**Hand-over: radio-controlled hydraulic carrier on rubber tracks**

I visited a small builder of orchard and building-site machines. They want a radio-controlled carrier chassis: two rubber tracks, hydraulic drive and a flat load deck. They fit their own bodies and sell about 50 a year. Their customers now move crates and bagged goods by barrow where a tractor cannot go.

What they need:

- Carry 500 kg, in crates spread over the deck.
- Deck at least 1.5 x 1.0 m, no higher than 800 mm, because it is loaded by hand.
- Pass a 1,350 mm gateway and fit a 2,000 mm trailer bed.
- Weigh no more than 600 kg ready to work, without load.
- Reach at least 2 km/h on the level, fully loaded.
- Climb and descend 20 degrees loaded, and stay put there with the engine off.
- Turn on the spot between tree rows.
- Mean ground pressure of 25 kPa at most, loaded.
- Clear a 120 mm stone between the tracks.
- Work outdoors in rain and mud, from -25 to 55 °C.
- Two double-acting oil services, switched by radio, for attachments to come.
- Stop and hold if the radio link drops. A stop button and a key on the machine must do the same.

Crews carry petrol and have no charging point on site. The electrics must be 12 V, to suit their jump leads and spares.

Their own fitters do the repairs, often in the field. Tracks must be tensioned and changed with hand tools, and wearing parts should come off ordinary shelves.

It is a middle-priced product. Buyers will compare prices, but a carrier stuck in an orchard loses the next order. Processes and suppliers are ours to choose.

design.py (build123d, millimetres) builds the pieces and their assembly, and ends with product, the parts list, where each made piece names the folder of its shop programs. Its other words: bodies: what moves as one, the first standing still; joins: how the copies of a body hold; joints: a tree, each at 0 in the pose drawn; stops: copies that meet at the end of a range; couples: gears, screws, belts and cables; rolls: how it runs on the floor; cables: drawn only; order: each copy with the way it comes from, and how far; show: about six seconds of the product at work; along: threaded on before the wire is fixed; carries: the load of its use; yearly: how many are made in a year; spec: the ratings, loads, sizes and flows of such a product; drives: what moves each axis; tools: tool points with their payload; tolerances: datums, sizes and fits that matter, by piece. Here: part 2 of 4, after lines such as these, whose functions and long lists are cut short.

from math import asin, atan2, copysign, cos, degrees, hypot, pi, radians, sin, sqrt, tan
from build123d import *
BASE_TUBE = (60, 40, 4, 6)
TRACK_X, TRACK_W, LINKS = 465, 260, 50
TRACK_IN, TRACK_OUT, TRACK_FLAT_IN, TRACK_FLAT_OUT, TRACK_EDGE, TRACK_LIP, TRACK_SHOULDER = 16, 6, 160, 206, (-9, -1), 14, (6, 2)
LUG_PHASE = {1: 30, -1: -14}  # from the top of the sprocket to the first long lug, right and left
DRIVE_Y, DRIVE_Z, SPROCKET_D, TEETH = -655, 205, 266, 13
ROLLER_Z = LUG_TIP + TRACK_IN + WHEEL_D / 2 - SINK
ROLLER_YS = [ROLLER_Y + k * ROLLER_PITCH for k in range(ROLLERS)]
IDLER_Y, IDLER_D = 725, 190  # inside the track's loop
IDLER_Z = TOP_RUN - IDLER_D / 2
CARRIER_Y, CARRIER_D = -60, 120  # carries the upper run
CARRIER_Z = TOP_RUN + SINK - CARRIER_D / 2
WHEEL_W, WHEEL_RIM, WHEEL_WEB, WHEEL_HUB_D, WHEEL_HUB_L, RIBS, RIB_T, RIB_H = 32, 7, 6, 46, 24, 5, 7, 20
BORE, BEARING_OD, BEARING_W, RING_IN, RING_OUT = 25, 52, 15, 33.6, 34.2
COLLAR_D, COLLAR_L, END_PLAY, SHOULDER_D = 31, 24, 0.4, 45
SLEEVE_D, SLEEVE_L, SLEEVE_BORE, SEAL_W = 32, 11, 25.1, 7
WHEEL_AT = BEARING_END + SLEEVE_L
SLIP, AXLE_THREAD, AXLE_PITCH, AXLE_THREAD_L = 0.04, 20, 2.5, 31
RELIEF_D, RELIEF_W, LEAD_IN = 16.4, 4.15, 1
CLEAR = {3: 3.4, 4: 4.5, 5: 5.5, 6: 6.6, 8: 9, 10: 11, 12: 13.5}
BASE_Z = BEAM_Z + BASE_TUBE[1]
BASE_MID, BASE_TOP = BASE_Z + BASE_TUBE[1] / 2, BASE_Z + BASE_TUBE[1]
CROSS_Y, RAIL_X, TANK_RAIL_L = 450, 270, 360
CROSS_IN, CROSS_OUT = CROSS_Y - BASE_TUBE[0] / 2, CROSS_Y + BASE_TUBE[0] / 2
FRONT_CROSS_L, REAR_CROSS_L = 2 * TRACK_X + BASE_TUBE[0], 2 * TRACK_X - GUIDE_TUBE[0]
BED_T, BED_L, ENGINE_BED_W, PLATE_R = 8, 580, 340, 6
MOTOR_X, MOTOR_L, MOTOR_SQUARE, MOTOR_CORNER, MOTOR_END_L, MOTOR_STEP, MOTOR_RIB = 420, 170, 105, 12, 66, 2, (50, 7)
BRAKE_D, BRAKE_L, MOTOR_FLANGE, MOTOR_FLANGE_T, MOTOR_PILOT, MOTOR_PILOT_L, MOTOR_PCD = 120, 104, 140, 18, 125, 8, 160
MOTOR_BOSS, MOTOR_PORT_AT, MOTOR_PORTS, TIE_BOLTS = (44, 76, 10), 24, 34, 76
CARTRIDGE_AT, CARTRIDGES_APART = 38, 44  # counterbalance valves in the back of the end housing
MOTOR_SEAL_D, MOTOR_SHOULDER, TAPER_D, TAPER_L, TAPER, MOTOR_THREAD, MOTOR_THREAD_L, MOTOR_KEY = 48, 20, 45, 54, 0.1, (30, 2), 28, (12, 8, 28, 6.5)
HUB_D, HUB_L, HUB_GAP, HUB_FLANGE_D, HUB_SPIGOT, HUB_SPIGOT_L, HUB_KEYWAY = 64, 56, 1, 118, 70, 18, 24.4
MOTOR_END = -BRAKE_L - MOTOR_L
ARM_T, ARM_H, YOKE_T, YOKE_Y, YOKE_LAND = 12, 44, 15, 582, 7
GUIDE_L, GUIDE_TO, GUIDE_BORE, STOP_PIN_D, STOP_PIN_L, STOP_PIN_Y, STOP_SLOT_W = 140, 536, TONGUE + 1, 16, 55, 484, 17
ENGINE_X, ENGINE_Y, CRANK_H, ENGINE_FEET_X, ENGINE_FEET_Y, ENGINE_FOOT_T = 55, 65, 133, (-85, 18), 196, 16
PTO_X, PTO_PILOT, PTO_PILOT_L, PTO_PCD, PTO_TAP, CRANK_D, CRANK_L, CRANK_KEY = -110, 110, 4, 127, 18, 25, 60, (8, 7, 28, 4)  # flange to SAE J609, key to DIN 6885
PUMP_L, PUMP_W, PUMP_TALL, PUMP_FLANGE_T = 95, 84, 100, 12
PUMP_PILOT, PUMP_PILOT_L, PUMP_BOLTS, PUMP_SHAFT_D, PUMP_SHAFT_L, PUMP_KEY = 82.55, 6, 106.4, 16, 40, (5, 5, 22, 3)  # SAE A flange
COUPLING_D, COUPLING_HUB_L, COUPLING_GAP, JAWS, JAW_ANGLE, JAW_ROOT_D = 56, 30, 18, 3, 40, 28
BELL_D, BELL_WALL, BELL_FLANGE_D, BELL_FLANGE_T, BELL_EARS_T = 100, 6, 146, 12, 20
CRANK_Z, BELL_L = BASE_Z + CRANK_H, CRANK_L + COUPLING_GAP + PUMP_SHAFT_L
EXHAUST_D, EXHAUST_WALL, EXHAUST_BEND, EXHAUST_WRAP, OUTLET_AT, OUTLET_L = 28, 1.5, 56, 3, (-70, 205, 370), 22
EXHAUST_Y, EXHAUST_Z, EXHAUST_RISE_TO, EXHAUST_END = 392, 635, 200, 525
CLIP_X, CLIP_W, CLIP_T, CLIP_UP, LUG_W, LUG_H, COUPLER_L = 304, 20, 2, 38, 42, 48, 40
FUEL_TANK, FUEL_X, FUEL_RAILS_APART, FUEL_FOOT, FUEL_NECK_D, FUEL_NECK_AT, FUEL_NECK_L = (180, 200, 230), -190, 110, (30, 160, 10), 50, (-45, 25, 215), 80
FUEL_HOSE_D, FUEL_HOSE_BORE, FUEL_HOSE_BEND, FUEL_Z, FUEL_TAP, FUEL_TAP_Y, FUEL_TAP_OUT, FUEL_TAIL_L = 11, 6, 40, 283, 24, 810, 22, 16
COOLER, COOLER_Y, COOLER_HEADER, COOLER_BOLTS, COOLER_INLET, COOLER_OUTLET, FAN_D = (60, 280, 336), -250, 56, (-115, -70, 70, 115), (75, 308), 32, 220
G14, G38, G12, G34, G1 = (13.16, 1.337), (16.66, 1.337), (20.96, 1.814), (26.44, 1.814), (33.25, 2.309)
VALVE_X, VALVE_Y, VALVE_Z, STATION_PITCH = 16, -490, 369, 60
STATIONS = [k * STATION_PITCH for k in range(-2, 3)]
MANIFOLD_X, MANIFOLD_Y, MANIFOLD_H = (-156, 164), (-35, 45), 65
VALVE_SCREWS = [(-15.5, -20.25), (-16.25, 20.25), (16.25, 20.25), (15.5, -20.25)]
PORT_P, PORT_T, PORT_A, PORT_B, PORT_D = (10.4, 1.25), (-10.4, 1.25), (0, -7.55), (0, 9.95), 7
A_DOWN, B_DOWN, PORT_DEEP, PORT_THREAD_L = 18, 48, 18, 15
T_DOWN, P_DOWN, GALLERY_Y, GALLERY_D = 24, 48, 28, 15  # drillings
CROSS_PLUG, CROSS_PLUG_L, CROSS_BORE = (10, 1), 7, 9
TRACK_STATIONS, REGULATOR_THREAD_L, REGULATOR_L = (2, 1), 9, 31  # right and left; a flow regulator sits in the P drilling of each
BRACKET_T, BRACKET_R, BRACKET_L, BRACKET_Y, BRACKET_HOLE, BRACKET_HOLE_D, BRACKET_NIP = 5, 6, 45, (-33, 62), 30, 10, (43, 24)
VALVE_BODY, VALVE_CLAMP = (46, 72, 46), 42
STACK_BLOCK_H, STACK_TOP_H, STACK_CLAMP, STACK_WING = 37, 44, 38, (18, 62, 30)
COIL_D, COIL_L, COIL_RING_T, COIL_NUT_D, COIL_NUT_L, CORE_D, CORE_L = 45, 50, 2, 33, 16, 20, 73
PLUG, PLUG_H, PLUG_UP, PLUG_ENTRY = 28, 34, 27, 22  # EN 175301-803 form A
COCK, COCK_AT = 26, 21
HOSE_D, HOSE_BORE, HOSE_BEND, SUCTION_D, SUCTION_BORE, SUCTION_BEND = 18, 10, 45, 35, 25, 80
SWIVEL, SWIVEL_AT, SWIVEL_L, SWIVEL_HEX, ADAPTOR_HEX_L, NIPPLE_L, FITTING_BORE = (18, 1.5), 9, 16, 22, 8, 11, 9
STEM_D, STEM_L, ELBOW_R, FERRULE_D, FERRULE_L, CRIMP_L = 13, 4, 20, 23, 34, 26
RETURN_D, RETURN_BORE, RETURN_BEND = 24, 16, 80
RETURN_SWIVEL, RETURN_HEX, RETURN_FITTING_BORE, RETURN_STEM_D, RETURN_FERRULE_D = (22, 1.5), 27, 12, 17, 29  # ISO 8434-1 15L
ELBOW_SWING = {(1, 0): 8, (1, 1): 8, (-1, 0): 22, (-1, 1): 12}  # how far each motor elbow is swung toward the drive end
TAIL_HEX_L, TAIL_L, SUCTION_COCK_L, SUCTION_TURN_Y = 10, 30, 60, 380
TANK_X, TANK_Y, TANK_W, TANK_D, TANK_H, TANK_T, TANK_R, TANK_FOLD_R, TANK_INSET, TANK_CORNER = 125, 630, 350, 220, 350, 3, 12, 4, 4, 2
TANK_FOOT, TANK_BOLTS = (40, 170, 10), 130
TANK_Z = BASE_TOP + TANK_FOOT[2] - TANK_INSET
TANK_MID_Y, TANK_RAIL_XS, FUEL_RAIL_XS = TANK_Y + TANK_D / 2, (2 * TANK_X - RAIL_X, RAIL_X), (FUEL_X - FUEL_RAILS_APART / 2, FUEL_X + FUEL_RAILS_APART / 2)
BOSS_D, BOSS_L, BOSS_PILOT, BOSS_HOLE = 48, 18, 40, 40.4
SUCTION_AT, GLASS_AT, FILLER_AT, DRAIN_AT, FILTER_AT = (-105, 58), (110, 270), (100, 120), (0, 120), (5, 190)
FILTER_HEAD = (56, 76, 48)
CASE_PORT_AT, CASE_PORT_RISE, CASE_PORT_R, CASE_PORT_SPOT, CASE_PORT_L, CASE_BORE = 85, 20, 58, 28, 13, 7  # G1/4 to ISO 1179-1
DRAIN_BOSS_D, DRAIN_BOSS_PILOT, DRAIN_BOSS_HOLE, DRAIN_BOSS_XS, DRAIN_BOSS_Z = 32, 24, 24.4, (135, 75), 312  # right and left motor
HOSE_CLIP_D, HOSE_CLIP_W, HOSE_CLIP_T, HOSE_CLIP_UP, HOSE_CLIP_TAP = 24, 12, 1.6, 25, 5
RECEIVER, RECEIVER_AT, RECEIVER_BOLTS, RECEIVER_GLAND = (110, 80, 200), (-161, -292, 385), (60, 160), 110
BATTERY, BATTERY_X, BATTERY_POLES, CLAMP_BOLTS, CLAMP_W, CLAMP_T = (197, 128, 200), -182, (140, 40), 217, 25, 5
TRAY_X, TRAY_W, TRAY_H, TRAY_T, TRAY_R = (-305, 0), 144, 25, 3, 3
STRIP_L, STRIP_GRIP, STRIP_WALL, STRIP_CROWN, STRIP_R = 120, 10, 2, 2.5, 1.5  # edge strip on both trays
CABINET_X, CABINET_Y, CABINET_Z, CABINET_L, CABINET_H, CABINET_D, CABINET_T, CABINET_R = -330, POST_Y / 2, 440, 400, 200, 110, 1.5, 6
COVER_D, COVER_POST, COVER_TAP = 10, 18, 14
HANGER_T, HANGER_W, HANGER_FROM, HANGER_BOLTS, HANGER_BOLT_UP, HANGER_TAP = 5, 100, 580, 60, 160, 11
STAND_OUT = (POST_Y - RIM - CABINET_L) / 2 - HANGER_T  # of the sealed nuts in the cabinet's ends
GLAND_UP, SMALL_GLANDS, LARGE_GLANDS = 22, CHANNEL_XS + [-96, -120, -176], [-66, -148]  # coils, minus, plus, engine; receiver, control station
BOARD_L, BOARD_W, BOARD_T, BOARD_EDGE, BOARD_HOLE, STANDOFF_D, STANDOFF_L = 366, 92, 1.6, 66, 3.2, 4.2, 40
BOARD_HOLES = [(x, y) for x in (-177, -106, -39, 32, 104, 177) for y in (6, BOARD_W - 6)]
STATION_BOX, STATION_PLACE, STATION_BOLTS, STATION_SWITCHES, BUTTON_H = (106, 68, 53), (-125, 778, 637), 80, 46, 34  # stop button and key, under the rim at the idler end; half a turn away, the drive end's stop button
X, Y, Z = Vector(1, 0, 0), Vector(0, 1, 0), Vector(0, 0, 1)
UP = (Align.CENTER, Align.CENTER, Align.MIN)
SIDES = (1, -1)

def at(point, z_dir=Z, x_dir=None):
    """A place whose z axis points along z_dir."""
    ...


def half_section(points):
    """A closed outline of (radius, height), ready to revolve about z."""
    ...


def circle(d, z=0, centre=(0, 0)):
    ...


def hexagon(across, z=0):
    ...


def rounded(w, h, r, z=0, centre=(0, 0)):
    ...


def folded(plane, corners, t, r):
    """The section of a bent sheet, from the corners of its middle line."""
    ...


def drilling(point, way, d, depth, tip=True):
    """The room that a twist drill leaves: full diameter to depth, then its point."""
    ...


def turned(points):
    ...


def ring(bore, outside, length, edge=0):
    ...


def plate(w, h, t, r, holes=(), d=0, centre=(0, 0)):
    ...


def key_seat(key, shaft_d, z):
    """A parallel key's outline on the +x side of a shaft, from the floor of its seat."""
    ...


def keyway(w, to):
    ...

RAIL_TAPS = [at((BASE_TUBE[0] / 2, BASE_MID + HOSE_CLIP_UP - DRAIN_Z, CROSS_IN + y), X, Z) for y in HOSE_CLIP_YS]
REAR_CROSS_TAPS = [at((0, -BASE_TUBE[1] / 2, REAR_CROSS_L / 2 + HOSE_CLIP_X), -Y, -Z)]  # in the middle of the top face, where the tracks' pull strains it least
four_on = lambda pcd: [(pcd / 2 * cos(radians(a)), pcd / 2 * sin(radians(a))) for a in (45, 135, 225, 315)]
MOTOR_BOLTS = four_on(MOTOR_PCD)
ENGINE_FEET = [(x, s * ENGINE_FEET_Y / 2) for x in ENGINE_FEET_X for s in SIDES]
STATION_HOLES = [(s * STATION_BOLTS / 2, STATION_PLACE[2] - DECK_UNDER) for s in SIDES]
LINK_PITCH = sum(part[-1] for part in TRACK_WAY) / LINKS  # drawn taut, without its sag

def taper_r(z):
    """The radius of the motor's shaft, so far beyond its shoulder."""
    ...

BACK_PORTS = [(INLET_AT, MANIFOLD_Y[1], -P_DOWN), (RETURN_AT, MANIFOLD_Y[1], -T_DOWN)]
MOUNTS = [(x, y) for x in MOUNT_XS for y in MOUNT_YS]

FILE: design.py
def make_tank_wrapper():
    """Floor, inner wall and top, set in from the shell's edges for a fillet weld."""
    inset, far, w = TANK_INSET + TANK_T / 2, TANK_D - TANK_T, TANK_W - 2 * TANK_T
    with BuildPart() as part:
        extrude(folded(Plane.YZ, [(far, inset), (inset, inset), (inset, TANK_H - inset), (far, TANK_H - inset)], TANK_T, TANK_FOLD_R), w / 2, both=True)
        fillet(part.edges().filter_by(Axis.Z).group_by(Axis.Y)[-1], TANK_R)
        for point, way in (((*FILLER_AT, TANK_H - TANK_INSET), -Z), ((*DRAIN_AT, TANK_INSET), Z), *[((x, TANK_INSET, z), Y) for x, z in (FILTER_AT, SUCTION_AT)]):
            add(drilling(point, way, BOSS_HOLE, TANK_T), mode=Mode.SUBTRACT)
        add([drilling((x, TANK_INSET, DRAIN_BOSS_Z), Y, DRAIN_BOSS_HOLE, TANK_T) for x in DRAIN_BOSS_XS], mode=Mode.SUBTRACT)
    return part.part


def weld_boss(port, pilot, d):
    return turned([(port[0] / 2, -TANK_T), (pilot / 2, -TANK_T), (pilot / 2, 0), (d / 2, 0), (d / 2, BOSS_L - LEAD_IN), (d / 2 - LEAD_IN, BOSS_L), (port[0] / 2, BOSS_L)])


def make_tank_boss():
    return weld_boss(G1, BOSS_PILOT, BOSS_D)


def make_drain_boss():
    return weld_boss(G38, DRAIN_BOSS_PILOT, DRAIN_BOSS_D)


TANK_FOOT_HOLES = [(0, s * TANK_BOLTS / 2) for s in SIDES]


def make_tank_foot():
    return plate(*TANK_FOOT, PLATE_R, TANK_FOOT_HOLES, 8)


# ======== Exhaust and relay board

OUTLET = Vector(ENGINE_X, ENGINE_Y + OUTLET_L, BASE_Z) + Vector(OUTLET_AT)
EXHAUST_CORNERS = [OUTLET, Vector(OUTLET.X, EXHAUST_Y, OUTLET.Z), Vector(EXHAUST_RISE_TO, EXHAUST_Y, EXHAUST_Z), Vector(EXHAUST_END, EXHAUST_Y, EXHAUST_Z)]


def make_exhaust_pipe():
    return hose(EXHAUST_CORNERS, EXHAUST_BEND, EXHAUST_D, EXHAUST_D - 2 * EXHAUST_WALL)


def make_relay_board():
    return plate(BOARD_L, BOARD_W, BOARD_T, 2, BOARD_HOLES, BOARD_HOLE, (0, BOARD_W / 2))


# ======== Bought units: outer sizes and mating faces, their insides

MOTOR_PORT_TOP = MOTOR_SQUARE / 2 + MOTOR_BOSS[2]
MOTOR_PORT_MOUTHS = [(s * MOTOR_PORTS / 2, MOTOR_PORT_TOP, MOTOR_END + MOTOR_PORT_AT) for s in SIDES]
SHAFT_INSIDE = BRAKE_L + 30
CASE_PORTS = {s: Rot(0, 0, 90 - s * (90 - CASE_PORT_RISE)) * at((CASE_PORT_R, 0, -CASE_PORT_AT), X) for s in SIDES}


def make_track_motor():
    """The brake's flange is z = 0, the shaft points to +z, the ports to +y: gear set and end housing, with its rib, port boss and tie bolts."""
    square = lambda z, less=0: rounded(MOTOR_SQUARE - less, MOTOR_SQUARE - less, MOTOR_CORNER, z)
    rib_w, rib_h = MOTOR_RIB
    with BuildPart() as part:
        extrude(square(MOTOR_END), MOTOR_END_L - 1)
        chamfer(part.faces().sort_by(Axis.Z)[0].edges(), 3)
        extrude(square(MOTOR_END + MOTOR_END_L - 1, 3 * MOTOR_STEP), 1)
        extrude(square(MOTOR_END + MOTOR_END_L, MOTOR_STEP), MOTOR_L - MOTOR_END_L)
        with BuildSketch(Plane((0, MOTOR_SQUARE / 2 - 3, MOTOR_END + MOTOR_PORT_AT), x_dir=Z, z_dir=Y)):
            RectangleRounded(MOTOR_BOSS[0], MOTOR_BOSS[1], 10)
        extrude(amount=MOTOR_BOSS[2] + 3)
        extrude(rounded(rib_w, MOTOR_SQUARE - 8, 10, MOTOR_END), -rib_h, taper=15)
        with BuildSketch(Plane.XY.offset(MOTOR_END)):
            with GridLocations(TIE_BOLTS, TIE_BOLTS, 2, 2):
                Circle(10)
        extrude(amount=-1.5)
        with BuildSketch(Plane.XY.offset(MOTOR_END)):
            with GridLocations(TIE_BOLTS, TIE_BOLTS, 2, 2):
                RegularPolygon(8, 6, major_radius=False)
        extrude(amount=-8)
        add([drilling(mouth, -Y, G12[0], 16) for mouth in MOTOR_PORT_MOUTHS], mode=Mode.SUBTRACT)
        add(drilling((0, 0, 0), -Z, MOTOR_SEAL_D + 0.1, SHAFT_INSIDE + 0.1, tip=False), mode=Mode.SUBTRACT)
    return part.part


def make_motor_brake():
    """Flange, output bearings and disc brake: springs apply it, and the oil that drives the motor lifts it.

    The motor's case, the shaft seal and the brake's spring chamber share one room, with a drain port on either side; the front one is plugged.
    """
    with BuildPart() as part:
        extrude(rounded(MOTOR_FLANGE, MOTOR_FLANGE, 14), -MOTOR_FLANGE_T)
        with Locations(*MOTOR_BOLTS):
            Hole(CLEAR[12] / 2)
        extrude(circle(MOTOR_PILOT - SLIP), MOTOR_PILOT_L)
        chamfer(part.edges().sort_by(Axis.Z)[-1], LEAD_IN)
        extrude(circle(BRAKE_D), -BRAKE_L)
        with Locations((0, 0, MOTOR_PILOT_L)):
            Hole((MOTOR_SEAL_D + 0.1) / 2)
        with Locations(*CASE_PORTS.values()):
            Cylinder(CASE_PORT_SPOT / 2, BRAKE_D / 2 - CASE_PORT_R + 1, align=UP, mode=Mode.SUBTRACT)
            CounterBoreHole(CASE_BORE / 2, G14[0] / 2, CASE_PORT_L, CASE_PORT_R)
    return part.part


def valve_cap(flats, h):
    """The head of a screw-in valve, with its locked adjusting screw."""
    with BuildPart() as part:
        extrude(hexagon(flats), h)
        extrude(hexagon(13, h), 5)
        extrude(circle(8, h), 10)
    return part.part


def make_counterbalance_valve():
    return valve_cap(24, 10)


MOTOR_KEY_AT, TAPER_END = MOTOR_SHOULDER + TAPER_L / 2, MOTOR_SHOULDER + TAPER_L


def make_motor_shaft():
    r, tip = MOTOR_THREAD[0] / 2, TAPER_END + MOTOR_THREAD_L
    with BuildPart() as part:
        revolve(half_section([(0, -SHAFT_INSIDE), (MOTOR_SEAL_D / 2, -SHAFT_INSIDE), (MOTOR_SEAL_D / 2, MOTOR_PILOT_L), (taper_r(0), MOTOR_PILOT_L + 4), (taper_r(0), MOTOR_SHOULDER),
                              (taper_r(TAPER_L), TAPER_END), (r, TAPER_END), (r, tip - LEAD_IN), (r - LEAD_IN, tip), (0, tip)]), Axis.Z)
        extrude(key_seat(MOTOR_KEY, TAPER_D, MOTOR_KEY_AT), MOTOR_KEY[1], mode=Mode.SUBTRACT)
    return part.part


def keyed_shaft(d, inside, length, key):
    """A shaft from so far inside its housing; its shoulder and its key suit the coupling's hub."""
    r, shoulder = (d - SLIP / 2) / 2, length - COUPLING_HUB_L
    with BuildPart() as part:
        revolve(half_section([(0, -inside), (d / 2 + 2, -inside), (d / 2 + 2, shoulder), (r, shoulder), (r, length - 0.5), (r - 0.5, length), (0, length)]), Axis.Z)
        extrude(key_seat(key, d, length - COUPLING_HUB_L / 2), key[1], mode=Mode.SUBTRACT)
    return part.part


def make_crankshaft():
    return keyed_shaft(CRANK_D, 79.9, CRANK_L, CRANK_KEY)


def make_pump_shaft():
    return keyed_shaft(PUMP_SHAFT_D, 49.9, PUMP_SHAFT_L, PUMP_KEY)


def key(size, shaft_d):
    with BuildPart() as part:
        extrude(key_seat(size, shaft_d, 0), size[1])
    return part.part


def key_top(size, shaft_d):
    return shaft_d / 2 - size[3] + size[1]


def sectors(count, angle, start, z):
    """Jaws or lobes of the coupling."""
    with BuildSketch(Plane.XY.offset(z)) as sketch:
        with PolarLocations(0, count, start):
            Polygon((0, 0), *[(COUPLING_D, s * COUPLING_D * tan(radians(angle / 2))) for s in (-1, 1)], align=None)
        Circle(COUPLING_D / 2, mode=Mode.INTERSECT)
        Circle(JAW_ROOT_D / 2, mode=Mode.SUBTRACT)
    return sketch.sketch


def coupling_hub(d, key):
    """The jaws stand on z = 0; a set screw bears on the key."""
    with BuildPart() as part:
        extrude(circle(COUPLING_D), -COUPLING_HUB_L)
        Hole(d / 2)
        extrude(keyway(key[0], key_top(key, d) + 0.3), -COUPLING_HUB_L, mode=Mode.SUBTRACT)
        add(drilling((0, 0, -COUPLING_HUB_L / 2), X, 5, COUPLING_D), mode=Mode.SUBTRACT)
        extrude(sectors(JAWS, JAW_ANGLE, 0, 0), COUPLING_GAP - 2)
    return part.part


def make_engine_hub():
    return coupling_hub(CRANK_D, CRANK_KEY)


def make_pump_hub():
    return coupling_hub(PUMP_SHAFT_D, PUMP_KEY)


def make_coupling_spider():
    with BuildPart() as part:
        extrude(sectors(2 * JAWS, 180 / JAWS - JAW_ANGLE, 90 / JAWS, 0), COUPLING_GAP)
        extrude(circle(JAW_ROOT_D), COUPLING_GAP)
        with Locations((0, 0, COUPLING_GAP)):
            Hole(9)
    return part.part


PTO_BOLTS, PUMP_BOLT_AT = four_on(PTO_PCD), [(s * PUMP_BOLTS / 2, 0) for s in SIDES]


def pump_flange(z):
    with BuildSketch(Plane.XY.offset(z)) as sketch:
        Circle(BELL_D / 2)
        SlotCenterToCenter(PUMP_BOLTS, 28)
    return sketch.sketch


def make_bell_housing():
    """It centres the pump on the crankshaft, and shuts the coupling in."""
    with BuildPart() as part:
        extrude(circle(BELL_FLANGE_D), BELL_FLANGE_T)
        with Locations(*[(x, y, BELL_FLANGE_T) for x, y in PTO_BOLTS]):
            Hole(CLEAR[8] / 2)
        extrude(circle(BELL_D), BELL_L)
        extrude(pump_flange(BELL_L), -BELL_EARS_T)
        revolve(half_section([(0, 0), ((PTO_PILOT + SLIP) / 2, 0), ((PTO_PILOT + SLIP) / 2, PTO_PILOT_L + 1), (BELL_D / 2 - BELL_WALL, PTO_PILOT_L + 1), (BELL_D / 2 - BELL_WALL, BELL_L - BELL_EARS_T),
                              ((PUMP_PILOT + SLIP) / 2, BELL_L - BELL_EARS_T), ((PUMP_PILOT + SLIP) / 2, BELL_L), (0, BELL_L)]), Axis.Z, mode=Mode.SUBTRACT)
        with Locations(*[(x, y, BELL_L) for x, y in PUMP_BOLT_AT]):
            Hole(5, BELL_EARS_T)
    return part.part


STARTER_STUD, EARTH_STUD, ENGINE_SOCKET, PULSE_PUMP = (-62, -128, 222), (-122, 45, 212), (-124, -45, 215), (-35, 108, FUEL_Z - BASE_Z)
PTO_HOLES = [(PTO_X, y, CRANK_H + z) for y, z in PTO_BOLTS]


def make_engine():
    """The origin lies on the bed under the crankshaft; the cylinder leans toward +y."""
    side = lambda x: Plane.YZ.offset(x)
    cylinder = Plane((-25, 0, CRANK_H), x_dir=X, z_dir=(0, cos(radians(25)), sin(radians(25))))
    with BuildPart() as part:
        extrude(rounded(140, 228, 14, centre=(sum(ENGINE_FEET_X) / 2, 0)), ENGINE_FOOT_T)
        with Locations(*[(x, y, ENGINE_FOOT_T) for x, y in ENGINE_FEET]):
            Hole(CLEAR[10] / 2)
        Box(250, 150, 5, align=UP, mode=Mode.SUBTRACT)
        with BuildSketch(side(PTO_X)) as crankcase:
            Polygon((-72, 10), (72, 10), (80, 90), (105, 130), (80, 240), (-70, 240), (-100, 150), (-78, 90), align=None)
            fillet(crankcase.vertices().filter_by_position(Axis.Y, 50, 300), 30)
        extrude(amount=165)
        for x, r, length in ((PTO_X, PTO_PILOT / 2, -PTO_PILOT_L), (55, 130, 80), (135, 90, 40)):  # pilot, fan cowl, recoil starter
            with BuildSketch(side(x)):
                with Locations((0, CRANK_H)):
                    Circle(r)
            extrude(amount=length)
        with BuildSketch(cylinder):
            Circle(52)
        extrude(amount=215)
        with BuildSketch(*[cylinder.offset(112 + 12 * k) for k in range(8)]):
            RectangleRounded(138, 130, 20)
        extrude(amount=4)
        with BuildSketch(cylinder.offset(210)):
            RectangleRounded(116, 100, 22)
        extrude(amount=52, taper=8)
        for x, length, centre, size in ((-125, 135, (OUTLET_AT[1] - 70, 345), (140, 120, 20)), (45, 100, (160, 300), (120, 160, 25))):  # silencer in its heat shield, air cleaner
            with BuildSketch(side(x)):
                with Locations(centre):
                    RectangleRounded(*size)
            extrude(amount=length)
        with Locations((-60, 160, 255), (45, 175, 215)):  # exhaust port, carburettor
            Box(60, 60, 40, align=UP)
        for x, centre, r, length in ((-70, (-118, 180), 33, 125), (-50, STARTER_STUD[1:], 18, 60), (STARTER_STUD[0], STARTER_STUD[1:], 4, 12), (EARTH_STUD[0], EARTH_STUD[1:], 4, 12),
                                     (ENGINE_SOCKET[0], ENGINE_SOCKET[1:], 9, 14)):  # starter, its solenoid, two studs, the lead's socket
            with BuildSketch(side(x)):
                with Locations(centre):
                    Circle(r)
            extrude(amount=length)
        add([drilling(OUTLET_AT, Y, EXHAUST_D, OUTLET_L, tip=False), drilling(PULSE_PUMP, -Y, 46, 36, tip=False), drilling(PULSE_PUMP, Y, FUEL_HOSE_BORE, FUEL_TAIL_L, tip=False)])
        add([drilling(Vector(OUTLET_AT) + Y * OUTLET_L, -Y, EXHAUST_D - 2 * EXHAUST_WALL, 60), drilling(Vector(PULSE_PUMP) + Y * FUEL_TAIL_L, -Y, 4, 30),
             drilling((PTO_X - PTO_PILOT_L, 0, CRANK_H), X, CRANK_D + 4.1, PTO_PILOT_L + 80, tip=False), *[drilling(point, X, 8, PTO_TAP) for point in PTO_HOLES]], mode=Mode.SUBTRACT)
    return part.part


PUMP_PORTS = [(s * PUMP_W / 2, 0, -PUMP_L / 2 - 5) for s in SIDES]  # pressure, suction


def make_gear_pump():
    """The flange is z = 0, the shaft points to +z."""
    with BuildPart() as part:
        extrude(pump_flange(0), -PUMP_FLANGE_T)
        with Locations(*PUMP_BOLT_AT):
            Hole(CLEAR[10] / 2)
        for z, length, less in ((0, 25, 0), (25, PUMP_L - 45, 3), (PUMP_L - 20, 20, 0)):  # bearing cover, gear body, end cover
            extrude(rounded(PUMP_W, PUMP_TALL - less, 16 + less, -z), -length)
        extrude(circle(PUMP_PILOT), PUMP_PILOT_L)
        chamfer(part.edges().sort_by(Axis.Z)[-1], LEAD_IN)
        add([drilling(PUMP_PORTS[0], -X, G12[0], 16), drilling(PUMP_PORTS[1], X, G34[0], 16), drilling((0, 0, PUMP_PILOT_L), -Z, PUMP_SHAFT_D + 4.1, PUMP_PILOT_L + 50, tip=False)], mode=Mode.SUBTRACT)
    return part.part


def make_exhaust_wrap():
    return hose([OUTLET + Y * (COUPLER_L / 2 + 2), *EXHAUST_CORNERS[1:3], EXHAUST_CORNERS[3] - X * 10], EXHAUST_BEND, EXHAUST_D + 2 * EXHAUST_WRAP, EXHAUST_D)


def make_exhaust_clip():
    """Round the wrapped pipe, along z; its tab points to +y."""
    d = EXHAUST_D + 2 * EXHAUST_WRAP
    with BuildPart() as part:
        with BuildSketch():
            Circle(d / 2 + CLIP_T)
            Rectangle(2 * CLIP_T, CLIP_UP + CLIP_W / 2, align=(Align.CENTER, Align.MIN))
            Circle(d / 2, mode=Mode.SUBTRACT)
        extrude(amount=CLIP_W / 2, both=True)
        add(drilling((-CLIP_T, CLIP_UP, 0), X, CLEAR[8], 2 * CLIP_T), mode=Mode.SUBTRACT)
    return part.part


FUEL_FEET = [(s * FUEL_RAILS_APART / 2, e * TANK_BOLTS / 2) for s in SIDES for e in SIDES]
FUEL_NECK_WAY, FUEL_OUTLET = (Y + Z).normalized(), (FUEL_TANK[0] / 2, FUEL_TAP_Y - TANK_MID_Y, FUEL_Z - BASE_TOP)


def make_petrol_tank():
    """The origin lies between its feet; the neck leans toward +y."""
    w, d, h = FUEL_TANK
    with BuildPart() as part:
        extrude(rounded(w, d, 16, FUEL_FOOT[2]), h)
        fillet(part.faces().sort_by(Axis.Z)[-1].edges(), 12)
        for s in SIDES:
            extrude(rounded(*FUEL_FOOT[:2], 5, centre=(s * FUEL_RAILS_APART / 2, 0)), FUEL_FOOT[2])
        add(drilling(FUEL_NECK_AT, FUEL_NECK_WAY, FUEL_NECK_D, FUEL_NECK_L, tip=False))
        with BuildPart(mode=Mode.SUBTRACT) as hollow:
            extrude(rounded(w - 3, d - 3, 14.5, FUEL_FOOT[2] + 1.5), h - 3)
            fillet(hollow.faces().sort_by(Axis.Z)[-1].edges(), 10.5)
        add([drilling(FUEL_NECK_AT, FUEL_NECK_WAY, FUEL_NECK_D - 6, FUEL_NECK_L, tip=False), drilling(FUEL_OUTLET, -X, 6, 3),
             *[drilling((x, y, 0), Z, 8, FUEL_FOOT[2], tip=False) for x, y in FUEL_FEET]], mode=Mode.SUBTRACT)
    return part.part


def make_petrol_cap():
    """The neck's mouth is z = 0."""
    r = FUEL_NECK_D / 2 + 0.3
    return turned([(r, -10), (r + 4, -10), (r + 4, 6), (r, 10), (0, 10), (0, 0), (r, 0)])


def make_petrol_tap():
    """It stands out of the tank along +x; its tail points to -y and its lever to +y."""
    with BuildPart() as part:
        with Locations((FUEL_TAP_OUT, 0, 0)):
            Box(FUEL_TAP, FUEL_TAP, FUEL_TAP)
        with Locations((FUEL_TAP_OUT, FUEL_TAP / 2 + 5, 10)):
            Box(6, 10, 40)
        add([drilling((0, 0, 0), X, 18, FUEL_TAP_OUT, tip=False), drilling((FUEL_TAP_OUT, 0, 0), -Y, FUEL_HOSE_BORE, FUEL_TAP / 2 + FUEL_TAIL_L, tip=False)])
        add([drilling((0, 0, 0), X, 6, FUEL_TAP_OUT + 4), drilling((FUEL_TAP_OUT, 0, 0), -Y, 4, FUEL_TAP / 2 + FUEL_TAIL_L)], mode=Mode.SUBTRACT)
    return part.part


COOLER_PORTS = [((-COOLER[0] / 2, *COOLER_INLET), -X), ((0, COOLER[1] / 2, COOLER_OUTLET), Y)]
FAN_STUDS = [(-COOLER[0] / 2 - 20, COOLER[1] / 2 - y, COOLER[2] - COOLER_HEADER - 16) for y in (16, 30, 44)]


def make_oil_cooler():
    """The origin is the middle of its foot. Oil goes from the upper header down through the core; the fan, behind its guard on -x, blows outward."""
    t, w, h = COOLER
    core, fan = h - 2 * COOLER_HEADER, Plane((-t / 2, 0, h / 2), x_dir=Y, z_dir=-X)
    with BuildPart() as part:
        extrude(rounded(t, w, 4), h)
        with BuildSketch(Plane((t / 2, 0, h / 2), x_dir=Y, z_dir=X)):
            with GridLocations(13, 0, 20, 1):
                Rectangle(9, core)
        extrude(amount=-4, mode=Mode.SUBTRACT)
        with BuildSketch(fan):
            RectangleRounded(w - 10, core + 4, 10)
        extrude(amount=20)
        for d, depth in ((FAN_D, 45), (100, 65)):
            with BuildSketch(fan):
                Circle(d / 2)
            extrude(amount=depth)
        with BuildSketch(fan.offset(45)):
            for r in range(FAN_D // 2 - 5, 55, -10):
                Circle(r)
                Circle(r - 6, mode=Mode.SUBTRACT)
            with PolarLocations(0, 3):
                Rectangle(FAN_D, 6, mode=Mode.SUBTRACT)
        extrude(amount=-8, mode=Mode.SUBTRACT)
        add([drilling(point, -way, d, depth) for (point, way), reach in zip(COOLER_PORTS, (t / 2, w / 2 - COOLER_INLET[0])) for d, depth in ((G12[0], 16), (14, reach))], mode=Mode.SUBTRACT)
        add([drilling((0, *COOLER_INLET), -Z, 14, COOLER_INLET[1] - COOLER_OUTLET), *[drilling((0, y, 0), Z, 8, 11) for y in COOLER_BOLTS]], mode=Mode.SUBTRACT)
    return part.part


def valve_block(h, clamp, ports, through=False):
    """A body with the ISO 4401-03 face underneath."""
    with BuildPart() as part:
        extrude(rounded(*VALVE_BODY[:2], 2), h)
        with Locations(*[(x, y, h) for x, y in VALVE_SCREWS]):
            CounterBoreHole(CLEAR[5] / 2, 4.75, h - clamp) if clamp < h else Hole(CLEAR[5] / 2)
        add([drilling((x, y, 0), Z, PORT_D, h if through else 9) for x, y in ports], mode=Mode.SUBTRACT)
    return part.part


def make_valve_body():
    return valve_block(VALVE_BODY[2], VALVE_CLAMP, (PORT_P, PORT_T, PORT_A, PORT_B))


def make_relief_block():
    """The main stage; its wing carries the plugged gauge drilling."""
    w, d, h = STACK_WING
    with BuildPart() as part:
        add(valve_block(STACK_BLOCK_H, STACK_BLOCK_H, (PORT_P, PORT_T), True))
        extrude(rounded(w + 4, d, 2, centre=((VALVE_BODY[0] + w) / 2 - 2, 0)), h)
    return part.part


def make_pilot_block():
    return valve_block(STACK_BLOCK_H, STACK_BLOCK_H, (PORT_P, PORT_T), True)


def make_unloading_body():
    with BuildPart() as part:
        add(valve_block(STACK_TOP_H, STACK_CLAMP, (PORT_P, PORT_T)))
        extrude(rounded(VALVE_BODY[0] - 6, 28, 2, STACK_TOP_H), 0.8)  # rating plate
    return part.part


def make_flow_regulator():
    """It screws in along -z: the gallery's oil passes round and through its neck, and leaves by its nose."""
    r, neck, nose, gallery = G38[0] / 2, 5, (CROSS_BORE - SLIP) / 2, MANIFOLD_Y[1] - GALLERY_Y
    with BuildPart() as part:
        add(valve_cap(22, 14))
        revolve(half_section([(0, 0), (r, 0), (r, -REGULATOR_THREAD_L), (neck, -REGULATOR_THREAD_L), (neck, 10 - REGULATOR_L), (nose, 9 - REGULATOR_L), (nose, -REGULATOR_L), (0, -REGULATOR_L)]), Axis.Z)
        add([drilling((0, 0, -REGULATOR_L), Z, PORT_D, REGULATOR_L - gallery), drilling((-r, 0, -gallery), X, PORT_D, 2 * r)], mode=Mode.SUBTRACT)
    return part.part

def socket_cap(d, h, socket):
    with BuildPart() as part:
        extrude(circle(d), h)
        chamfer(part.edges().sort_by(Axis.Z)[-1], h / 4)
        extrude(hexagon(socket, h / 4), h, mode=Mode.SUBTRACT)
    return part.part


def make_cartridge_cap():
    return socket_cap(21, 4, 8)


def make_stack_plug():
    return socket_cap(11, 2, 5)


def make_core_tube():
    return turned([(0, 0), (CORE_D / 2, 0), (CORE_D / 2, CORE_L - 5), (8, CORE_L - 5), (8, CORE_L - 1), (7, CORE_L), (3, CORE_L), (3, CORE_L - 2), (0, CORE_L - 2)])


def make_valve_coil():
    with BuildPart() as part:
        extrude(circle(COIL_D), COIL_L)
        with Locations((0, PLUG_UP - 6, COIL_L / 2)):
            Box(PLUG - 2, 12, PLUG - 2)
        with Locations((0, 0, COIL_L)):
            Hole(CORE_D / 2)
    return part.part


def make_coil_nut():
    with BuildPart() as part:
        add(ring(CORE_D, COIL_D - 8, 3))
        add(ring(CORE_D, COIL_NUT_D, COIL_NUT_L))
        with BuildSketch(Plane.XY.offset(5)):
            with PolarLocations(COIL_NUT_D / 2 + 1, 10):
                Circle(2.5)
        extrude(amount=COIL_NUT_L, mode=Mode.SUBTRACT)
    return part.part


def make_coil_plug():
    with BuildPart() as part:
        extrude(rounded(PLUG, PLUG, 3), PLUG_H)
        chamfer(part.faces().sort_by(Axis.Z)[-1].edges(), 2)
        extrude(circle(7, PLUG_H), 2)
        with BuildSketch(Plane.XZ):
            with Locations((0, PLUG_ENTRY)):
                Circle(10)
        extrude(amount=PLUG / 2 + 5, both=True)
    return part.part


def make_plug_cap():
    with BuildPart() as part:
        extrude(hexagon(18), 7)
        extrude(circle(16, 7), 3)
        extrude(circle(8, 7), 3, mode=Mode.SUBTRACT)
    return part.part


def make_gauge_cock():
    """An angle valve on the pressure gallery: it screws into the manifold along -x; the outlet faces +y."""
    with BuildPart() as part:
        with Locations((COCK_AT, 2, 0)):
            Box(COCK, COCK + 4, COCK)
        add([drilling((-12, 0, 0), X, G38[0], 12, tip=False), drilling((0, 0, 0), X, 22, COCK_AT, tip=False)])
        extrude(circle(12, 0, (COCK_AT, 0)), COCK / 2 + 3)
        add([drilling((-12, 0, 0), X, FITTING_BORE, 12 + COCK_AT), drilling((COCK_AT, COCK / 2 + 4, 0), -Y, G38[0], 14)], mode=Mode.SUBTRACT)
    return part.part


def make_cock_knob():
    with BuildPart() as part:
        extrude(circle(28), 20, taper=6)
        with BuildSketch():
            with PolarLocations(15.5, 8):
                Circle(3.5)
        extrude(amount=20, mode=Mode.SUBTRACT)
    return part.part


def make_test_coupling():
    with BuildPart() as part:
        extrude(circle(G38[0]), -12)
        extrude(hexagon(22), ADAPTOR_HEX_L)
        extrude(circle(19, ADAPTOR_HEX_L), 24)
        chamfer(part.edges().sort_by(Axis.Z)[-1], 1.5)
    return part.part


def adaptor(port, flats, swivel=SWIVEL, bore=FITTING_BORE):
    with BuildPart() as part:
        extrude(circle(port[0]), -12)
        extrude(hexagon(flats), ADAPTOR_HEX_L)
        extrude(circle(swivel[0], ADAPTOR_HEX_L), NIPPLE_L)
        Hole(bore / 2)
    return part.part


def port_plug(port, head, length=10):
    with BuildPart() as part:
        extrude(circle(port[0]), -length)
        if head:
            extrude(circle(head), 4)
        extrude(hexagon(round(port[0] / 2), 4 * bool(head)), -4 - bool(head), mode=Mode.SUBTRACT)
    return part.part


def hose_end_way(elbow):
    """Where a hose end's ferrule starts, and its direction."""
    return (Vector(ELBOW_R + STEM_L, 0, SWIVEL_L + STEM_L + ELBOW_R), X) if elbow else (Vector(0, 0, SWIVEL_L + STEM_L), Z)


def hose_end(elbow, swivel=SWIVEL, flats=SWIVEL_HEX, bore=FITTING_BORE, stem_d=STEM_D, ferrule_d=FERRULE_D, hose_d=HOSE_D):
    """Swivel nut, stem and crimped ferrule."""
    start, way = hose_end_way(elbow)
    with BuildPart() as part:
        extrude(hexagon(flats), SWIVEL_L)
        with BuildLine() as stem:
            FilletPolyline((0, 0, 0), (0, 0, start.Z), start, radius=ELBOW_R) if elbow else Line((0, 0, 0), start)
        sweep(circle(stem_d), stem.line)
        add(drilling(start, way, ferrule_d, FERRULE_L, tip=False))
        sweep(circle(bore), stem.line, mode=Mode.SUBTRACT)
        add([drilling(start, way, bore, FERRULE_L - CRIMP_L, tip=False), drilling(start + way * FERRULE_L, -way, hose_d, CRIMP_L, tip=False)], mode=Mode.SUBTRACT)
        extrude(circle(swivel[0]), ADAPTOR_HEX_L + NIPPLE_L - SWIVEL_AT, mode=Mode.SUBTRACT)
    return part.part


def make_return_hose_end():
    return hose_end(False, RETURN_SWIVEL, RETURN_HEX, RETURN_FITTING_BORE, RETURN_STEM_D, RETURN_FERRULE_D, RETURN_D)


def make_hose_clip():
    """Band and rubber lining, round a hose along x; both ends of the band lie on z = 0, under the bolt."""
    with BuildPart() as part:
        with BuildSketch(Plane.YZ):
            with Locations((HOSE_CLIP_UP, 0)):
                Rectangle(HOSE_CLIP_UP + HOSE_CLIP_W / 2, HOSE_CLIP_T, align=(Align.MAX, Align.MIN))
            with Locations((HOSE_CLIP_UP, HOSE_CLIP_D / 2)):
                Circle(HOSE_CLIP_D / 2)
                Circle(HOSE_D / 2, mode=Mode.SUBTRACT)
        extrude(amount=HOSE_CLIP_W / 2, both=True)
        Hole(CLEAR[HOSE_CLIP_TAP] / 2)
    return part.part


def make_suction_tail():
    with BuildPart() as part:
        extrude(circle(G34[0]), -14)
        extrude(hexagon(32), TAIL_HEX_L)
        extrude(circle(SUCTION_BORE), TAIL_HEX_L + TAIL_L)
        Hole(10)
    return part.part


def make_suction_cock():
    """A ball valve along z, wired open; its lever lies on +y."""
    with BuildPart() as part:
        extrude(circle(G34[0]), -14)
        extrude(hexagon(32), SUCTION_COCK_L)
        extrude(circle(40, 14), SUCTION_COCK_L - 28)
        add(drilling((0, 0, SUCTION_COCK_L / 2), Y, 14, 36, tip=False))
        with Locations((0, 38, SUCTION_COCK_L / 2 - 10)):
            Box(18, 4, 80, align=UP)
        add([drilling((0, 0, -14), Z, 20, SUCTION_COCK_L + 14), drilling((0, 0, SUCTION_COCK_L), -Z, G34[0], 15, tip=False)], mode=Mode.SUBTRACT)
    return part.part


def band_clamp(d, w, t=1):
    """A band with its screw housing on +x."""
    with BuildPart() as part:
        extrude(circle(d + 2 * t), w / 2, both=True)
        with Locations((d / 2 + 4, 0, 0)):
            Box(9, 0.6 * d, w)
        extrude(circle(d), w / 2, both=True, mode=Mode.SUBTRACT)
    return part.part


def make_suction_strainer():
    with BuildPart() as part:
        extrude(circle(G1[0]), -16)
        extrude(circle(29), -130)
        extrude(hexagon(41), 18)
        extrude(circle(21, -126), 144, mode=Mode.SUBTRACT)
        extrude(circle(G34[0], 3), 15, mode=Mode.SUBTRACT)
        with GridLocations(0, 12, 1, 2), Locations((0, 0, -75)):
            Box(40, 4, 90, mode=Mode.SUBTRACT)
    return part.part


def make_level_glass():
    with BuildPart() as part:
        extrude(circle(G1[0]), -14)
        extrude(hexagon(41), 9)
        extrude(circle(28, 7), 2, mode=Mode.SUBTRACT)
    return part.part


def make_filler_breather():
    return turned([(10, -14), (G1[0] / 2, -14), (G1[0] / 2, 0), (21, 0), (21, 8), (26, 10), (26, 38), (22, 42), (0, 42), (0, 34), (10, 34)])


def make_return_filter():
    """The head's outlet points to -z; the spin-on can hangs along -y."""
    w, length, h = FILTER_HEAD
    with BuildPart() as part:
        extrude(circle(G1[0]), -16)
        extrude(hexagon(41), 10)
        extrude(rounded(w, h, 8, 10), length)
        add(drilling((0, -h / 2, 10 + length / 2), -Y, length, 120, tip=False))
        fillet(part.faces().sort_by(Axis.Y)[0].edges(), 10)
        add([drilling((0, 0, -16), Z, 16, 26 + length), drilling((0, 0, 10 + length), -Z, G12[0], 15)], mode=Mode.SUBTRACT)
    return part.part


def make_battery():
    with BuildPart() as part:
        extrude(rounded(BATTERY[0] - 4, BATTERY[1] - 4, 5), BATTERY[2] - 22)
        extrude(rounded(*BATTERY[:2], 6, BATTERY[2] - 22), 22)
        for s in SIDES:
            extrude(circle(17, BATTERY[2], (s * BATTERY_POLES[0] / 2, -BATTERY_POLES[1])), 18, taper=3)
    return part.part


def make_battery_terminal():
    """A pole clamp in its boot."""
    with BuildPart() as part:
        extrude(rounded(44, 30, 8, centre=(7, 0)), 24)
        fillet(part.faces().sort_by(Axis.Z)[-1].edges(), 4)
        extrude(circle(17), 18, taper=3, mode=Mode.SUBTRACT)
    return part.part


def make_edge_strip():
    """It grips a tray's cut edge, which runs along x at z = 0."""
    with BuildPart() as part:
        with BuildSketch(Plane.YZ):
            with Locations((0, -STRIP_GRIP)):
                RectangleRounded(TRAY_T + 2 * STRIP_WALL, STRIP_GRIP + STRIP_CROWN, STRIP_R, align=(Align.CENTER, Align.MIN))
                Rectangle(TRAY_T, STRIP_GRIP, align=(Align.CENTER, Align.MIN), mode=Mode.SUBTRACT)
        extrude(amount=STRIP_L / 2, both=True)
    return part.part


def make_radio_receiver():
    """Its back is y = 0, its underside z = 0: case, lid, aerial and cable gland."""
    w, d, h = RECEIVER
    with BuildPart() as part:
        for y, depth, less in ((0, d - 24, 0), (d - 24, 1, 2), (d - 23, 23, 0)):
            with BuildSketch(Plane.XZ.offset(y)):
                with Locations((0, h / 2)):
                    RectangleRounded(w - less, h - less, 6)
            extrude(amount=depth)
        fillet(part.faces().sort_by(Axis.Y)[0].edges(), 3)
        extrude(circle(10, h, (-30, -30)), 70, taper=1)
        add(drilling((w / 2, -d / 2 + 12, RECEIVER_GLAND), X, 20, 14, tip=False))
        add([drilling((0, 0, up), -Y, 6, 14) for up in RECEIVER_BOLTS], mode=Mode.SUBTRACT)
    return part.part


STANDOFF_AT = [(x, BOARD_EDGE + y) for x, y in BOARD_HOLES]
COVER_SCREWS = [(s * (CABINET_L - COVER_POST - 2 * CABINET_T) / 2, CABINET_H / 2 + e * (CABINET_H - COVER_POST - 2 * CABINET_T) / 2) for s in SIDES for e in SIDES]
HANGER_NUTS = [((end * (CABINET_L / 2 + STAND_OUT), HANGER_BOLT_UP, (CABINET_D + s * HANGER_BOLTS) / 2), X * end) for end in SIDES for s in SIDES]


def box_half(depth, post):
    """The cabinet or its cover: closed at z = 0, with a post of that length in each corner of its rim."""
    middle, t = (0, CABINET_H / 2), CABINET_T
    with BuildPart() as part:
        extrude(rounded(CABINET_L, CABINET_H, CABINET_R, 0, middle), depth)
        extrude(rounded(CABINET_L - 2 * t, CABINET_H - 2 * t, CABINET_R - t, t, middle), depth, mode=Mode.SUBTRACT)
        for centre in COVER_SCREWS:
            extrude(rounded(COVER_POST + t, COVER_POST + t, CABINET_R - t, depth, centre), -post)
    return part.part


def make_cabinet():
    """A seam-welded box; its back, z = 0, faces the engine bay and is drilled for the glands and the blind standoffs."""
    with BuildPart() as part:
        add(box_half(CABINET_D, COVER_TAP + 2))
        add([drilling(point, -way, 12, HANGER_TAP + 2, tip=False) for point, way in HANGER_NUTS])
        add([drilling(point, -way, 6, HANGER_TAP, tip=False) for point, way in HANGER_NUTS] + [drilling((*p, CABINET_D), -Z, 5, COVER_TAP, tip=False) for p in COVER_SCREWS], mode=Mode.SUBTRACT)
        for d, points in ((STANDOFF_D, STANDOFF_AT), (12.3, [(x, GLAND_UP) for x in SMALL_GLANDS]), (16.3, [(x, GLAND_UP) for x in LARGE_GLANDS])):
            with Locations(*[(x, y, CABINET_T) for x, y in points]):
                Hole(d / 2, CABINET_T)
    return part.part


def make_cabinet_cover():
    with BuildPart() as part:  # the seal is foamed into its rim
        add(box_half(COVER_D, COVER_D))
        with Locations(*[(x, y, COVER_D) for x, y in COVER_SCREWS]):
            Hole(CLEAR[5] / 2)
    return part.part


STATION_GLANDS = [(s * (STATION_BOX[0] / 2 + 20), 0, 20) for s in SIDES]


def station_box(glands):
    """Its back is z = 0: base, lid and cable glands."""
    w, h, d = STATION_BOX
    with BuildPart() as part:
        for z, depth, less in ((0, d - 19, 0), (d - 19, 1, 2), (d - 18, 18, 0)):
            extrude(rounded(w - less, h - less, 6, z), depth)
        fillet(part.faces().sort_by(Axis.Z)[-1].edges(), 3)
        add([drilling(point, X * copysign(1, -point[0]), 20, 20, tip=False) for point in glands])
        add([drilling((x, 0, 0), Z, 5, 10) for x, _ in STATION_HOLES], mode=Mode.SUBTRACT)
    return part.part


def make_control_station():
    return station_box(STATION_GLANDS)


def make_stop_box():
    return station_box(STATION_GLANDS[1:])


def make_stop_button():
    return turned([(0, 0), (15, 0), (15, 10), (10, 10), (10, 18), (20, 20), (20, 28), (14, BUTTON_H - 1), (0, BUTTON_H)])


def make_key_switch():
    with BuildPart() as part:
        add(turned([(0, 0), (15, 0), (15, 7), (12, 10), (0, 10)]))
        with Locations((0, 0, 10)):
            Box(4, 22, 24, align=UP)
    return part.part


# ======== Standard parts

HEX = {5: (8, 3.5), 6: (10, 4, 5.2, 7), 8: (13, 5.3, 6.8, 9.2), 10: (16, 6.4, 8.4, 11.4), 16: (24, 10, 14.8, 19.6), 20: (30, 12.5, 18, 24), 30: (46, 18.7, 15, 19)}  # flats, head, nut, lock nut


def hex_blank(flats, h):
    with BuildPart() as part:
        extrude(hexagon(flats), h)
        revolve(half_section([(0, 0), (flats / 2, 0), (0.6 * flats, 0.08 * flats), (0.6 * flats, h - 0.08 * flats), (flats / 2, h), (0, h)]), Axis.Z, mode=Mode.INTERSECT)
    return part.part


def shank(d, length):
    return [(0, -length), (d / 2 - 0.5, -length), (d / 2, 0.5 - length), (d / 2, 0)]


def hex_bolt(d, length):
    with BuildPart() as part:
        add(hex_blank(*HEX[d][:2]))
        revolve(half_section(shank(d, length) + [(0, 0)]), Axis.Z)
    return part.part


def cap_screw(d, length):
    head, socket = {5: (8.5, 4), 8: (13, 6), 10: (16, 8), 12: (18, 10)}[d]
    with BuildPart() as part:
        revolve(half_section(shank(d, length) + [(head / 2, 0), (head / 2, 0.9 * d), (head / 2 - 0.1 * d, d), (0, d)]), Axis.Z)
        extrude(hexagon(socket, d), -0.55 * d, mode=Mode.SUBTRACT)
    return part.part


def pan_screw(d, length, head, h, point=False):
    tip = [(0, -length), (0.1 * d, -length), (d / 2, 0.8 * d - length), (d / 2, 0)] if point else shank(d, length)
    with BuildPart() as part:
        revolve(half_section(tip + [(head / 2, 0), (head / 2, 0.5 * h), (0.32 * head, h), (0, h)]), Axis.Z)
        with BuildSketch(Plane.XY.offset(h)):
            Rectangle(0.5 * head, 0.12 * head)
            Rectangle(0.12 * head, 0.5 * head)
        extrude(amount=-0.5 * h, mode=Mode.SUBTRACT)
    return part.part


def nut(d, flats, h, locking_h=0):
    with BuildPart() as part:
        add(hex_blank(flats, h))
        if locking_h:
            revolve(half_section([(0, h), (0.47 * flats, h), (0.4 * flats, locking_h), (0, locking_h)]), Axis.Z)
        Hole(d / 2)
    return part.part


def lock_nut(d):
    return nut(d, HEX[d][0], *HEX[d][2:])


def gland(d):
    flats, h = {12: (15, 22), 16: (19, 25)}[d]
    with BuildPart() as part:
        revolve(half_section([(0, -8), (d / 2, -8), (d / 2, 0), (0.4 * flats, 0), (0.4 * flats, 5.5), (0.56 * flats, 5.5), (0.56 * flats, h - 5), (0.4 * flats, h), (0, h)]), Axis.Z)
        extrude(hexagon(flats), 3.5)
        Hole(0.3 * d + 0.4)
    return part.part


def set_screw(d, length):
    with BuildPart() as part:
        revolve(half_section(shank(d, length) + [(0, 0)]), Axis.Z)
        extrude(hexagon(d / 2), -0.6 * d, mode=Mode.SUBTRACT)
    return part.part


def make_stop_pin():
    """ISO 8735: an M8 thread in its top takes a puller."""
    r = STOP_PIN_D / 2
    return turned([(0, 0), (r - 1, 0), (r, 2), (r, STOP_PIN_L - 1), (r - 1, STOP_PIN_L), (4, STOP_PIN_L), (4, STOP_PIN_L - 16), (0, STOP_PIN_L - 18)])


def make_lip_seal():
    lip, outside = SLEEVE_D / 2, BEARING_OD / 2
    return turned([(outside, 0), (outside, SEAL_W), (lip + 1, SEAL_W), (lip, 3), (lip, 1.5), (lip + 2.5, 1), (lip + 3, SEAL_W - 2), (outside - 2.5, SEAL_W - 2), (outside - 2.5, 0)])


# ======== Places

FLIP = Rot(0, 180, 0)
up = lambda z: Pos(0, 0, z)
ends = lambda places, z: [place * turn * up(z) for place in places for turn in (Location(), FLIP)]
along_x = lambda x, y, z: at((x, y, z), X, Y)  # y is up
along_y = lambda x, y, z: at((x, y, z), Y, -X)  # y is up

ROAD = [along_x(s * TRACK_X, y, ROLLER_Z) for s in SIDES for y in ROLLER_YS]
CARRIERS = [at((s * TRACK_X, CARRIER_Y, CARRIER_Z), X, -Y) for s in SIDES]
CARTRIDGES = ROAD + CARRIERS
IDLERS = [along_x(s * TRACK_X, IDLER_Y, IDLER_Z) for s in SIDES]
MOTORS = [at((s * MOTOR_X, DRIVE_Y, DRIVE_Z), s * X, s * Y) for s in SIDES]
SHAFTS = [motor * Rot(0, 0, 90 - s * degrees((LUG_PHASE[s] - LINK_PITCH / 2) / (SPROCKET_D / 2 + TRACK_IN))) for s, motor in zip(SIDES, MOTORS)]
HUBS = [shaft * up(MOTOR_SHOULDER + HUB_GAP) for shaft in SHAFTS]
COUNTERBALANCES = [at((s * (MOTOR_X + MOTOR_END + CARTRIDGE_AT), DRIVE_Y + MOTOR_SQUARE / 2, DRIVE_Z + e * CARTRIDGES_APART / 2), Y) for s in SIDES for e in SIDES]
ENGINE = Pos(ENGINE_X, ENGINE_Y, BASE_Z)
CRANK = at((ENGINE_X + PTO_X, ENGINE_Y, CRANK_Z), -X, Y)
PUMP = CRANK * up(BELL_L) * FLIP
ENGINE_HUB, PUMP_HUB = CRANK * up(CRANK_L), PUMP * up(PUMP_SHAFT_L)
SET_SCREWS = [hub * at((key_top(size, d) + 8, 0, -COUPLING_HUB_L / 2), X) for hub, size, d in ((ENGINE_HUB, CRANK_KEY, CRANK_D), (PUMP_HUB, PUMP_KEY, PUMP_SHAFT_D))]
CLIP = along_x(CLIP_X, EXHAUST_Y, EXHAUST_Z)
FUEL, COOLER_PLACE = Pos(FUEL_X, TANK_MID_Y, BASE_TOP), Pos(RAIL_X, COOLER_Y, BASE_TOP)
FUEL_TAILS = [(FUEL * Pos(FUEL_OUTLET) * Pos(FUEL_TAP_OUT, -FUEL_TAP / 2, 0)).position, (ENGINE * Pos(PULSE_PUMP)).position]
BEARINGS = ends(CARTRIDGES + IDLERS, COLLAR_L / 2)
NUT_SEATS = ends(CARTRIDGES, WHEEL_AT + WHEEL_HUB_L) + ends(IDLERS, WHEEL_AT + ARM_T)
UNDER_BED = [ENGINE * at((x, y, -BED_T), -Z) for x, y in ENGINE_FEET]
CORNERS = [(s, e) for e in (-1, 1) for s in SIDES]

MANIFOLD = Pos(VALVE_X, VALVE_Y, VALVE_Z)
VALVES = [MANIFOLD * Pos(x, 0, 0) for x in STATIONS]
STACK = [VALVES[-1] * up(k * STACK_BLOCK_H) for k in range(3)]
STACK_PLUGS = [STACK[0] * at(((VALVE_BODY[0] + STACK_WING[0]) / 2, -STACK_WING[1] / 2, STACK_WING[2] - 9), -Y), STACK[1] * at((VALVE_BODY[0] / 2, 8, STACK_BLOCK_H - 10), X),
               STACK[1] * at((VALVE_BODY[0] / 2, 22, 9), X), STACK[1] * at((VALVE_BODY[0] / 2 - 7, -VALVE_BODY[1] / 2, STACK_BLOCK_H - 7), -Y)]
COIL_SEATS = [(VALVE_X + x, e, VALVE_Z + VALVE_BODY[2] / 2) for x in STATIONS[:-1] for e in (1, -1)] + [(VALVE_X + STATIONS[-1], 1, VALVE_Z + 2 * STACK_BLOCK_H + STACK_TOP_H / 2)]
COILS = [at((x, VALVE_Y + e * VALVE_BODY[1] / 2, z), e * Y, -e * X) for x, e, z in COIL_SEATS]
PLUGS = [Pos(x, VALVE_Y + e * (VALVE_BODY[1] + COIL_L) / 2, z + PLUG_UP) for x, e, z in COIL_SEATS]
work_port = lambda station, down: MANIFOLD * at((STATIONS[station], MANIFOLD_Y[0], -down), -Y)
COCK_PLACE = MANIFOLD * Pos(MANIFOLD_X[1], GALLERY_Y, -P_DOWN)
PLUGGED = [work_port(k, down) for k in (0, 3) for down in (A_DOWN, B_DOWN)] + [MANIFOLD * at((x, GALLERY_Y, -down), way) for x, way, down in ((MANIFOLD_X[0], -X, T_DOWN), (MANIFOLD_X[0], -X, P_DOWN), (MANIFOLD_X[1], X, T_DOWN))]

TANK = Pos(TANK_X, TANK_Y, TANK_Z)
BOSSES = [TANK * place for place in (at((-TANK_W / 2, *GLASS_AT), -X), at((*FILLER_AT, TANK_H - TANK_INSET)), at((*DRAIN_AT, TANK_INSET), -Z),
                                     *[at((x, TANK_INSET, z), -Y) for x, z in (FILTER_AT, SUCTION_AT)])]
GLASS, BREATHER, DRAIN, FILTER, STRAINER = (boss * up(BOSS_L) for boss in BOSSES)
DRAIN_BOSSES = [TANK * at((x, TANK_INSET, DRAIN_BOSS_Z), -Y) for x in DRAIN_BOSS_XS]
SUCTION_COCK = STRAINER * up(18)
in_tube = lambda x, y: at((x, y, BASE_TOP - BASE_TUBE[2]), -Z)
UNDER_TANKS = [in_tube(x, TANK_MID_Y + y) for x in TANK_RAIL_XS + FUEL_RAIL_XS for _, y in TANK_FOOT_HOLES]
UNDER_COOLER = [in_tube(RAIL_X, COOLER_Y + y) for y in COOLER_BOLTS]
UNDER_MANIFOLD = [MANIFOLD * at((x, y, -MANIFOLD_H - BRACKET_T), -Z) for x, y in MOUNTS]

# Hose ends in pairs: right motor twice, left motor twice, manifold to pump; in the return line, manifold to cooler and cooler to filter
MOTOR_PORT_PLACES = [at((s * (MOTOR_X + MOTOR_END + MOTOR_PORT_AT), DRIVE_Y + (k - 0.5) * MOTOR_PORTS, DRIVE_Z + MOTOR_PORT_TOP), Z, Y) for s, k in ELBOW_SWING]
LARGE_PORTS = MOTOR_PORT_PLACES + [PUMP * at(PUMP_PORTS[0], X)]
SMALL_PORTS = [work_port(k, down) for k in TRACK_STATIONS for down in (B_DOWN, A_DOWN)] + [MANIFOLD * at(BACK_PORTS[0], Y)]
RETURN_PORTS = [MANIFOLD * at(BACK_PORTS[1], Y), *[COOLER_PLACE * at(*port) for port in COOLER_PORTS], FILTER * up(10 + FILTER_HEAD[1])]
ELBOWS = [port * up(SWIVEL_AT) * Rot(0, 0, s * (90 + swing)) for port, ((s, _), swing) in zip(MOTOR_PORT_PLACES, ELBOW_SWING.items())]
STRAIGHTS = [port * up(SWIVEL_AT) for port in SMALL_PORTS + LARGE_PORTS[4:]]
RETURN_ENDS = [port * up(SWIVEL_AT) for port in RETURN_PORTS]
SUCTION_TAILS = [SUCTION_COCK * up(SUCTION_COCK_L), at((PUMP * Pos(PUMP_PORTS[1])).position, Y)]
TAILS = [[(tail * up(z)).position for z in (TAIL_HEX_L, abs(tail.position.Y - SUCTION_TURN_Y))] for tail in SUCTION_TAILS]

# Case drains, right and left: a straight end at the motor, and at the tank an elbow that points down
CASE_OUTLETS, CASE_PLUGS = ([motor * CASE_PORTS[e * s] for s, motor in zip(SIDES, MOTORS)] for e in (1, -1))
DRAIN_INLETS = [boss * up(BOSS_L) for boss in DRAIN_BOSSES]
DRAIN_ENDS = [port * up(SWIVEL_AT) for port in CASE_OUTLETS]
DRAIN_ELBOWS = [port * up(SWIVEL_AT) * Rot(0, 0, -90) for port in DRAIN_INLETS]
BASE_RAILS, REAR_CROSS = [at((s * RAIL_X, -CROSS_IN, BASE_MID), Y, X) for s in SIDES], at((-REAR_CROSS_L / 2, CROSS_Y, BASE_MID), X, -Y)
HOSE_CLIPS = [rail * tap for rail in BASE_RAILS for tap in RAIL_TAPS] + [REAR_CROSS * tap for tap in REAR_CROSS_TAPS]


def socket(place, elbow, straight):
    """The floor of a ferrule, and the first corner of its hose, so far beyond the ferrule."""
    start, way = hose_end_way(elbow)
    return [(place * Pos(start + way * depth)).position for depth in (FERRULE_L - CRIMP_L, FERRULE_L + straight)]


def marks(corners, radius):
    """Where each straight of a hose or cable begins and ends, with its direction; bends of that radius lie between."""
    corners = [Vector(c) for c in corners]
    ways = [(b - a).normalized() for a, b in zip(corners, corners[1:])]
    backs = [0] + [radius * tan(radians(a.get_angle(b)) / 2) for a, b in zip(ways, ways[1:])] + [0]
    return [(corners[k] + way * backs[k], corners[k + 1] - way * backs[k + 1], way) for k, way in enumerate(ways)]


def run(first, between, last, radius=HOSE_BEND):
    return [*first, *between, *reversed(last)], radius
